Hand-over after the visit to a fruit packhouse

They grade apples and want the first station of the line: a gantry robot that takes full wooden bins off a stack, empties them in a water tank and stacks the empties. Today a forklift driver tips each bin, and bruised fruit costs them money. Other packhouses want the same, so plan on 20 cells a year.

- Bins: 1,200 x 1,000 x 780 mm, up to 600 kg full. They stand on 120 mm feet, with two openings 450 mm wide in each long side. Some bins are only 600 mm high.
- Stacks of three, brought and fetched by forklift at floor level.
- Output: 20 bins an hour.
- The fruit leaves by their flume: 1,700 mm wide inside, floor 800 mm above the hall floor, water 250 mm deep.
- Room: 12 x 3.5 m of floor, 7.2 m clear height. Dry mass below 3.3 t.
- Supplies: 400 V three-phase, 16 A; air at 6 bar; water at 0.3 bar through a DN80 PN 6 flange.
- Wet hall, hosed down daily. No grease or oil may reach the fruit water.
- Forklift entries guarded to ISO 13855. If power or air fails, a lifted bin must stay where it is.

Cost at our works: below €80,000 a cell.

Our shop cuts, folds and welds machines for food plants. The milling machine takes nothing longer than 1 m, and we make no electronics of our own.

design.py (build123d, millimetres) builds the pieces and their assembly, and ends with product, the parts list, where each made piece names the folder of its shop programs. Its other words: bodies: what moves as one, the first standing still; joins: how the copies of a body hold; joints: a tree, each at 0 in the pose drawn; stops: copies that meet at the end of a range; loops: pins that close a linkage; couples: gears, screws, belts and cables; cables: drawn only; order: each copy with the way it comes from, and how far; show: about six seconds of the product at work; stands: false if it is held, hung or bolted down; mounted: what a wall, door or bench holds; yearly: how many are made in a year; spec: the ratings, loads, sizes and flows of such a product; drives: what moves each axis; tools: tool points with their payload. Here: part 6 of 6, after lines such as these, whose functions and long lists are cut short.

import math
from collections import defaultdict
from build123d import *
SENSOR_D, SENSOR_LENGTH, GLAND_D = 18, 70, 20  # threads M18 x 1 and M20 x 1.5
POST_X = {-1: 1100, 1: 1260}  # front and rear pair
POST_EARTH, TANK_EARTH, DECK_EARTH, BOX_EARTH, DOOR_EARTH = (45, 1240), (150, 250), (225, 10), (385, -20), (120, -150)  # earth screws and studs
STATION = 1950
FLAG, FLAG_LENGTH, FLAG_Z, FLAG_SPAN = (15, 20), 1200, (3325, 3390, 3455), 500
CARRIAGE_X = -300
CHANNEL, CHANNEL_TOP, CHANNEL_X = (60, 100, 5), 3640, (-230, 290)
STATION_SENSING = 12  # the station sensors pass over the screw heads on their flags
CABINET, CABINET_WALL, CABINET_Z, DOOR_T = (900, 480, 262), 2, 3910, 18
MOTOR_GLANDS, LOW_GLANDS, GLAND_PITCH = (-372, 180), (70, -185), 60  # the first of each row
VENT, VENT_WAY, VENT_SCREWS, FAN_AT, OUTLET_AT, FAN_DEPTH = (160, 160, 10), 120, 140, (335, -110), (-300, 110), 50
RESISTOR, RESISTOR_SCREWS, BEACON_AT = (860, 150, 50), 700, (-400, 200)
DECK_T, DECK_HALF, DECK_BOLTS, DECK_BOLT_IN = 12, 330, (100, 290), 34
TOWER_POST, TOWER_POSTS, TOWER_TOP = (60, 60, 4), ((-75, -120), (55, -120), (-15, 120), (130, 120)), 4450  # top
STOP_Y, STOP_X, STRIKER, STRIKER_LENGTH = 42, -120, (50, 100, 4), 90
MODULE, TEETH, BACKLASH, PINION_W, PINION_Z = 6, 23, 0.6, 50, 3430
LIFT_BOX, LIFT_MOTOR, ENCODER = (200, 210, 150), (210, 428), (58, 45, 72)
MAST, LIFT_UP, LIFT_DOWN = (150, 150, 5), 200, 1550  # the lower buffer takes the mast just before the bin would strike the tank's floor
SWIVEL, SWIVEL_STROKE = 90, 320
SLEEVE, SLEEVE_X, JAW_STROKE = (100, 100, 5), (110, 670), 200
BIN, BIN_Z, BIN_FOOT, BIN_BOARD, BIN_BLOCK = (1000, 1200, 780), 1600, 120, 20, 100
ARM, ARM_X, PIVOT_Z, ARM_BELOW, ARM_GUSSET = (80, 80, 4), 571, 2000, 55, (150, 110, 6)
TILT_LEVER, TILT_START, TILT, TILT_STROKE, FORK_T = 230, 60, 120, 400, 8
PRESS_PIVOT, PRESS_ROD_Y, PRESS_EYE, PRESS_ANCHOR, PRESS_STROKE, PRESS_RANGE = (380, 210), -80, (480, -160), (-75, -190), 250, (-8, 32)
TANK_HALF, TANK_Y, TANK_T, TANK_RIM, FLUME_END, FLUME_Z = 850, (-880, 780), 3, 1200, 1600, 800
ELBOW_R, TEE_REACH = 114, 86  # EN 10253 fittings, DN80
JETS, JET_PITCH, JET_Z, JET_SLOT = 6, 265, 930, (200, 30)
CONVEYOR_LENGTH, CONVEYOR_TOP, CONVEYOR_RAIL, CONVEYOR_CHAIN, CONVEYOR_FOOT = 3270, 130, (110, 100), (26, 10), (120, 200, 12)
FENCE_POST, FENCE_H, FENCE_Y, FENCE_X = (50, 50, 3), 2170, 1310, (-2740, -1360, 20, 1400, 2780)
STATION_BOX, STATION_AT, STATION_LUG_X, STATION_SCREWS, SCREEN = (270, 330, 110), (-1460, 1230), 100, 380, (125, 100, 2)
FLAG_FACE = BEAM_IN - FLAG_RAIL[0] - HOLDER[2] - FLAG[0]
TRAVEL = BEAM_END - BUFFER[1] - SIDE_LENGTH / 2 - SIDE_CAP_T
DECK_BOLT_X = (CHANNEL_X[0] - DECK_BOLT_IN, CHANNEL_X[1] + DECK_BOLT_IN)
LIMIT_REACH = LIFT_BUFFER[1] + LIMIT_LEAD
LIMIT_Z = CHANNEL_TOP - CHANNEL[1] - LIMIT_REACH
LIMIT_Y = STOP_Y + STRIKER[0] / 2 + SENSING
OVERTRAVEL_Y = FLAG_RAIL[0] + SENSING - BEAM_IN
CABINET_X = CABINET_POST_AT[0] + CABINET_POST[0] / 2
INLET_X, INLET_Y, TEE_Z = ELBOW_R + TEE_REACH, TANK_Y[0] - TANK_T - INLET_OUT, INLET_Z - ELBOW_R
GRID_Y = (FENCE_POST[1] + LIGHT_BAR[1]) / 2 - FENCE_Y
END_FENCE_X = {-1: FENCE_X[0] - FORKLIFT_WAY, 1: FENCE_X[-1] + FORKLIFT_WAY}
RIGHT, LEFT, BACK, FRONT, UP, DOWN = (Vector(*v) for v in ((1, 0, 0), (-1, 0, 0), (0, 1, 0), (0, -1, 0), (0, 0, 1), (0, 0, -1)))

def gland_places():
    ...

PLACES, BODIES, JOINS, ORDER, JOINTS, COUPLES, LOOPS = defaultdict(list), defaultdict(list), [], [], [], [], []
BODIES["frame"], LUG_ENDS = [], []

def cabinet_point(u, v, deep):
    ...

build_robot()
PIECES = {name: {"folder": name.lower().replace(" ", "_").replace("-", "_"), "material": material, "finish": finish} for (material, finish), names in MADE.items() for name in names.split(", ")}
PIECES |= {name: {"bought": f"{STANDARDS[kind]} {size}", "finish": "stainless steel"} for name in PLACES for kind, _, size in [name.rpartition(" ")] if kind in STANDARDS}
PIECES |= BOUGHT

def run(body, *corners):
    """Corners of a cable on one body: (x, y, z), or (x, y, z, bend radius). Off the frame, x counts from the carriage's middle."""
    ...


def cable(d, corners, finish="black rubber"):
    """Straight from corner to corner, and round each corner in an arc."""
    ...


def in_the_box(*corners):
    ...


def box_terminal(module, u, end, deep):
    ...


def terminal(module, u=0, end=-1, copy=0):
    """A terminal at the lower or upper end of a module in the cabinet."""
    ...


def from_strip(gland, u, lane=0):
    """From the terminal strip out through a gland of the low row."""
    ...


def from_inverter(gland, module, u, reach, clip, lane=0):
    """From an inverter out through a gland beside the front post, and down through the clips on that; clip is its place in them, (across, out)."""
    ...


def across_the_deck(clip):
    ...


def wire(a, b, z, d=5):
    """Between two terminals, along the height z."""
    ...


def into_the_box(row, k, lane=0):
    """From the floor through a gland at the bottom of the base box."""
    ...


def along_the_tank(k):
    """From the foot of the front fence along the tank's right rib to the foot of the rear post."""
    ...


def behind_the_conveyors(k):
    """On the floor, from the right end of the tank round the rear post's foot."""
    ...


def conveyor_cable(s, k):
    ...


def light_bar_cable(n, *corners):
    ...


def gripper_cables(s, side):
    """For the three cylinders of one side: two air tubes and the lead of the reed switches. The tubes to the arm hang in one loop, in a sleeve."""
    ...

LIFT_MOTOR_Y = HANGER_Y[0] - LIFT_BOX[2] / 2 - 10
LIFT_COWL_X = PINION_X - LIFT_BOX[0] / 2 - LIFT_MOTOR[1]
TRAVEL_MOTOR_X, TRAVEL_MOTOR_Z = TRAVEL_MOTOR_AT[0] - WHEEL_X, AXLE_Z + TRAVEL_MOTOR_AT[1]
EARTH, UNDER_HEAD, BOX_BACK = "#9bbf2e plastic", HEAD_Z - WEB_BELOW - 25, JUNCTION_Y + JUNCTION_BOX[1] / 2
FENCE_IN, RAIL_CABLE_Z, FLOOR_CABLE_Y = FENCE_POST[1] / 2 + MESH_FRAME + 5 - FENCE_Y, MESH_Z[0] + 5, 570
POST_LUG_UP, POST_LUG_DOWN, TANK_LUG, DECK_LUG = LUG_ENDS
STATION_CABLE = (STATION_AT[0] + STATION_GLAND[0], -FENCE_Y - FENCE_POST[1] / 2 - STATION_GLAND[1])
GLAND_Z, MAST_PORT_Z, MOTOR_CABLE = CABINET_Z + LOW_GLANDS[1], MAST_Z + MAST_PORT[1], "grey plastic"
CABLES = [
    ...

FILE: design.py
    cable(11, from_inverter(1, "Travel inverter", -15, 85, (7, 14)) + run("carriage", (260, -340, 3680)) + across_the_deck((-6, 15))
          + run("carriage", (TRAVEL_MOTOR_X + 25, -206, TRAVEL_MOTOR_Z + 125), (TRAVEL_MOTOR_X + 25, -305, TRAVEL_MOTOR_Z + 125)), MOTOR_CABLE),
    cable(6, from_inverter(2, "Lift inverter", 45, 65, (-5, 27), -3.2) + run("carriage", (260, -425, 3690), (260, -425, 3610), (-200, -425, 3610), (-200, -425, 3490), (-200, -398, PINION_Z),
                                                                             (LIFT_COWL_X - 25, -398, PINION_Z), (LIFT_COWL_X - 25, LIFT_MOTOR_Y - ENCODER[0] / 2, PINION_Z)), MOTOR_CABLE),
    cable(6, from_inverter(2, "Travel inverter", 15, 65, (5, 27), 3.2) + run("carriage", (265, -325, 3695)) + across_the_deck((7, 13))
          + run("carriage", (TRAVEL_MOTOR_X, -120, 3680), (TRAVEL_MOTOR_X, -120, TRAVEL_MOTOR_Z + ENCODER[0] / 2)), MOTOR_CABLE),
    # lift limits, station sensors and overtravel sensors
    cable(5, from_strip(3, -98, -3) + run("carriage", (262, 67, GLAND_Z), (262, 190, 3660), (215, 345, 3660), (STOP_X + 60, 345, 3660), (STOP_X, 345, 3600), (STOP_X, 200, 3600),
                                          (STOP_X, 200, CHANNEL_TOP - LIMIT_REACH), (STOP_X, LIMIT_Y + SENSOR_LENGTH, CHANNEL_TOP - LIMIT_REACH))),
    cable(5, from_strip(3, -88, 3) + run("carriage", (254, 73, GLAND_Z), (254, 165, 3660), (-15, 156, 3660), (-15, 156, TOWER_TOP - 70), (STOP_X, 200, TOWER_TOP - 30),
                                         (STOP_X, 200, TOWER_TOP + DECK_T + LIMIT_REACH), (STOP_X, LIMIT_Y + SENSOR_LENGTH, TOWER_TOP + DECK_T + LIMIT_REACH))),
    *[cable(5, from_strip(5, 10 * k - 30, 4.4 * k) + run("carriage", (222 - 8 * k, 190 + 4.4 * k, GLAND_Z), (222 - 8 * k, 360 + 8 * k, 3665), (-205, 360 + 8 * k, 3665), (-205, 360 + 8 * k, z),
                                                         (DECK_BOLT_X[0], 360 + 8 * k, z), (DECK_BOLT_X[0], FLAG_FACE - STATION_SENSING - SENSOR_LENGTH, z))) for k, z in zip((-1, 0, 1), FLAG_Z)],
    *[cable(5, from_strip(6, 25 + 6 * s, 3 * s) + run("carriage", (274 + 3 * s, 250 + 3 * s, GLAND_Z), (274 + 3 * s, 200, 3690), (274 + 3 * s, -260, 3690), (bend, -370, 3690), (bend, -370, 3500), (x, -390, LIMIT_Z),
                                                      (x, OVERTRAVEL_Y + SENSOR_LENGTH, LIMIT_Z))) for s, x, bend in zip((-1, 1), DECK_BOLT_X, (-215, 275))],
    # inside the cabinet
    wire(terminal("Terminal strip", -95, 1), terminal("Breaker", -12), 3945, 8),
    wire(terminal("Breaker", 12, 1), terminal("Contactor", 0, 1), 4105, 8),
    wire(terminal("Contactor", 0), terminal("Contactor", 0, copy=1), 3962, 8),
    wire(terminal("Contactor", -12, 1, 1), terminal("Travel inverter", 20, 1), 4120, 8),
    wire(terminal("Travel inverter", -20, 1), terminal("Lift inverter", 40, 1), 4105, 8),
    wire(terminal("Breaker", -14, 1), terminal("Power supply", 15, 1), 4132),
    wire(terminal("Contactor", 14, 1, 1), terminal("Safety relay", -10, 1), 4105),
    wire(terminal("Safety relay", 10, 1), terminal("Power supply", -15, 1), 4105),
    wire(terminal("Power supply"), terminal("Terminal strip", 60, 1), 3910),
    wire(terminal("Terminal strip", -40, 1), terminal("Safety relay"), 3925),
    wire(terminal("Safety relay", 14), terminal("Terminal strip", -55, 1), 3935),
    wire(terminal("Safety relay", 0, 1), terminal("Travel inverter", 0, 1), 4141),
    wire(terminal("Travel inverter", -28), terminal("Lift inverter", 52), 3772),
    wire(terminal("Terminal strip", -104), terminal("Controller", 40), 3785),
    wire(terminal("Controller", -40), terminal("Lift inverter", 62), 3780),
    cable(8, run("carriage", terminal("Lift inverter", 0, 1), (CABINET_X + 50, -240, 4096), (CABINET_X + RESISTOR[1] / 2, 0, 4096), (CABINET_X + RESISTOR[1] / 2, 0, CABINET_Z + CABINET[1] / 2 + 10))),
    cable(6, run("carriage", terminal("Terminal strip", 90, 1), (CABINET_X + 50, 310, 4110), (CABINET_X + BEACON_AT[1], 280, 4110), (CABINET_X + BEACON_AT[1], BEACON_AT[0], 4110), (CABINET_X + BEACON_AT[1], BEACON_AT[0], CABINET_Z + CABINET[1] / 2 - 9))),
    cable(5, run("carriage", terminal("Terminal strip", 102, 1), (CABINET_X + 50, 322, CABINET_Z), (CABINET_X + 245, 322, CABINET_Z), (CABINET_X + 245, 322, CABINET_Z + FAN_AT[1] + VENT_WAY / 2))),
    # earth
    cable(4, in_the_box(box_terminal("Main switch", 5, -1, 30), (5, -12, 30), (-40, -12, 24), box_terminal("Base terminals", -40, 1, 24)), EARTH),
    cable(6, in_the_box(box_terminal("Base terminals", -POST_EARTH[0], -1, 32), (-POST_EARTH[0], -170, 32)) + run("frame", tuple(POST_LUG_UP + UP * 20), tuple(POST_LUG_UP)), EARTH),
    cable(6, run("frame", tuple(POST_LUG_DOWN), (POST_LUG_DOWN.X, POST_LUG_DOWN.Y, 340), (POST_X[1] + 82, POST_LUG_DOWN.Y + 3, 280), (POST_X[1] + 82, 1015, 280), (POST_X[1], 1000, 185), (POST_X[1], 730, 185),
                 tuple(TANK_LUG + RIGHT * 60), tuple(TANK_LUG)), EARTH),
    cable(6, run("carriage", terminal("Terminal strip", -70, 1), *[tuple(cabinet_point(*p)) for p in ((150, -20, 50), (150, -20, 130), (gland_places()[-1][0], LOW_GLANDS[1], 130), (*gland_places()[-1], -45))],
                 (DECK_LUG.X, DECK_LUG.Y - 50, GLAND_Z - 20), tuple(DECK_LUG + FRONT * 50), tuple(DECK_LUG)), EARTH),
    cable(4, run("carriage", *[tuple(cabinet_point(*p)) for p in ((295, -45, 32), (295, BOX_EARTH[1], 32), (*BOX_EARTH, 32), (*BOX_EARTH, 16))]), EARTH),
    cable(4, run("carriage", terminal("Terminal strip", -20, 1), *[tuple(cabinet_point(*p)) for p in ((200, -25, 50), (200, -25, 230), (*DOOR_EARTH, 230), (*DOOR_EARTH, CABINET[2] + 2))]), EARTH),
    # operator station, light bars and conveyors
    cable(8, run("frame", (*STATION_CABLE, STATION_AT[1] - STATION_BOX[1] / 2 - 24), (*STATION_CABLE, 110), (STATION_CABLE[0], FENCE_IN, 110), (FENCE_X[1] + 120, FENCE_IN, RAIL_CABLE_Z))
          + along_the_tank(0) + into_the_box(1, 0)),
    cable(6, light_bar_cable(0, (FENCE_X[0] + 60, FENCE_IN, RAIL_CABLE_Z + 10)) + along_the_tank(1) + into_the_box(1, 1, 3)),
    cable(6, light_bar_cable(1, (END_FENCE_X[-1] + 50, GRID_Y + 60, RAIL_CABLE_Z), (END_FENCE_X[-1] + 50, FLOOR_CABLE_Y, RAIL_CABLE_Z), (END_FENCE_X[-1] + 150, FLOOR_CABLE_Y, 6))
          + behind_the_conveyors(0) + into_the_box(1, 1, -3)),
    cable(6, light_bar_cable(2, (FENCE_X[-1] - 60, FENCE_IN, RAIL_CABLE_Z + 20)) + along_the_tank(2) + into_the_box(1, 2, 3)),
    cable(6, light_bar_cable(3, (END_FENCE_X[1] - 50, GRID_Y + 60, RAIL_CABLE_Z), (END_FENCE_X[1] - 50, -FENCE_IN, RAIL_CABLE_Z), (POST_X[1] + 120, -FENCE_IN, RAIL_CABLE_Z)) + into_the_box(1, 2, -3)),
    *[cable(12, conveyor_cable(s, k) + into_the_box(2, k), MOTOR_CABLE) for s, k in ((-1, 1), (1, 2))],
    *gripper_cables(-1, "left"),
    *gripper_cables(1, "right"),
]

SIDES = ("left", "right")


def both(axis, value):
    return {f"{side} {axis}": value for side in SIDES}


product = {
    "name": "Gantry robot that empties fruit bins in water",
    "yearly": 20,
    "pieces": PIECES,
    "bodies": dict(BODIES),
    "joins": JOINS,  # welds: MAG on mild steel, TIG on stainless. Screws without a lock nut or lock washer are set with thread-locker.
    "joints": JOINTS,
    "loops": LOOPS,
    "couples": COUPLES,
    "stops": [
        {"joint": "travel", "at": -TRAVEL - CARRIAGE_X, "between": ["Side cap-1", "End buffer-3"]},
        {"joint": "travel", "at": TRAVEL - CARRIAGE_X, "between": ["Side cap-2", "End buffer-1"]},
        {"joint": "lift", "at": LIFT_UP, "between": ["Striker-1", "Lift buffer-1"]},
        {"joint": "lift", "at": -LIFT_DOWN, "between": ["Striker-2", "Lift buffer-2"]},
        *[{"joint": "bin", "at": end, "between": ["Bin-1", pad]} for end, pad in ((0, "Pad-1"), (2 * JAW_STROKE, "Pad-2"))],
        *[{"joint": f"{side} jaw", "at": end, "between": [f"Jaw piston-{n}", f"Jaw cylinder-{n}"]} for n, side in enumerate(SIDES, 1) for end in (0, JAW_STROKE)],
    ],

    "drives": [
        # Travel: 5.1 N m x 20 x 0.85 on wheels of 140. The driven wheels grip with 1000 N when loaded, so the ramps are set to 0.18 m/s2, which asks 320 N.
        #         Past a limit it skids 146 mm, which leaves 85 J of a full-speed run's 231 J for the two buffers.
        # Lift: 26.5 N m x 35 x 0.94 on a pinion of 138; the brake holds 30 kN. The inverter limits the downward push to 2 kN; the four hooks bear the whole 18 kN.
        #       Past a limit it runs 30 mm until the brake is in and 9 mm more, of the 50 before the buffer.
        # Cylinders at 6 bar. Their levers change along the stroke (tilt: 195 to 430 N m, swivel: 160 to 265 N m); rated is the mean
        # Conveyors: 5.1 N m x 80 x 0.9.
        {"joint": "travel", "by": ["Travel gearmotor-1", "Travel output-1"], "rated": 1240, "peak": 1860, "speed": 510, "brake": True},
        {"joint": "lift", "by": ["Lift gearmotor-1", "Lift output-1"], "rated": 12600, "peak": 18000, "speed": 297, "brake": True},
        {"joint": "swivel", "by": ["Swivel cylinder-1", "Swivel piston-1"], "rated": 200, "peak": 265, "speed": 15},
        *[{"joint": f"{side} conveyor", "by": [f"Conveyor gearmotor-{n}", f"Conveyor shaft-{n}"], "rated": 365, "peak": 550, "speed": 105} for n, side in enumerate(SIDES, 1)],
        *[{"joint": f"{side} {axis}", "by": [f"{kind} cylinder-{n}", f"{kind} piston-{n}"], "rated": rated, "peak": peak, "speed": speed}
          for n, side in enumerate(SIDES, 1) for axis, kind, rated, peak, speed in (("jaw", "Jaw", 1680, 1870, 100), ("tilt", "Tilt", 355, 430, 20), ("hold-down", "Hold-down", 400, 440, 15))],
    ],
    # 600 kg with the bin, half on each cradle, at the height of a full bin's centre of gravity
    "tools": [{"on": f"Inner cradle plate-{n}", "at": [CARRIAGE_X + s * BIN[0] / 2, 0, PIVOT_Z + 40], "payload_kg": 300} for n, s in ((1, -1), (2, 1))],
    "cables": CABLES,
    "order": ORDER,
    "show": [
        {"move": {"travel": -CARRIAGE_X}, "seconds": 0.6},
        {"move": {"lift": -1200}, "seconds": 1},
        {"move": both("tilt", TILT), "seconds": 1.2},
        {"move": {"lift": -300}, "seconds": 0.7},
        {"move": {"lift": 0, **both("tilt", 0)}, "seconds": 0.8},
        {"move": {"swivel": SWIVEL}, "seconds": 0.8},
        {"move": {"travel": STATION - CARRIAGE_X}, "seconds": 1},
        {"move": {"lift": CONVEYOR_TOP - BIN_Z}, "seconds": 1},
        {"move": {**both("hold-down", PRESS_RANGE[0]), **both("tilt", 0)}, "seconds": 0.3},
        {"move": {**both("jaw", JAW_STROKE), "bin": JAW_STROKE}, "seconds": 0.6},
    ],
    "stands": False,
    "mounted": [name for name in BODIES["frame"] if name.startswith(("Foot plate", "Fence foot", "Conveyor frame", "Post anchor", "Fence anchor"))],
    "spec": {"grams": 2640000, "volts": 400, "watts": 6500,
             "flows": [{"of": "water", "bar": 0.3, "in": [0, INLET_Y, TEE_Z - TEE_REACH], "out": [JET_PITCH / 2, TANK_Y[0] - TANK_T / 2, JET_Z], "bore": 25}]},
}
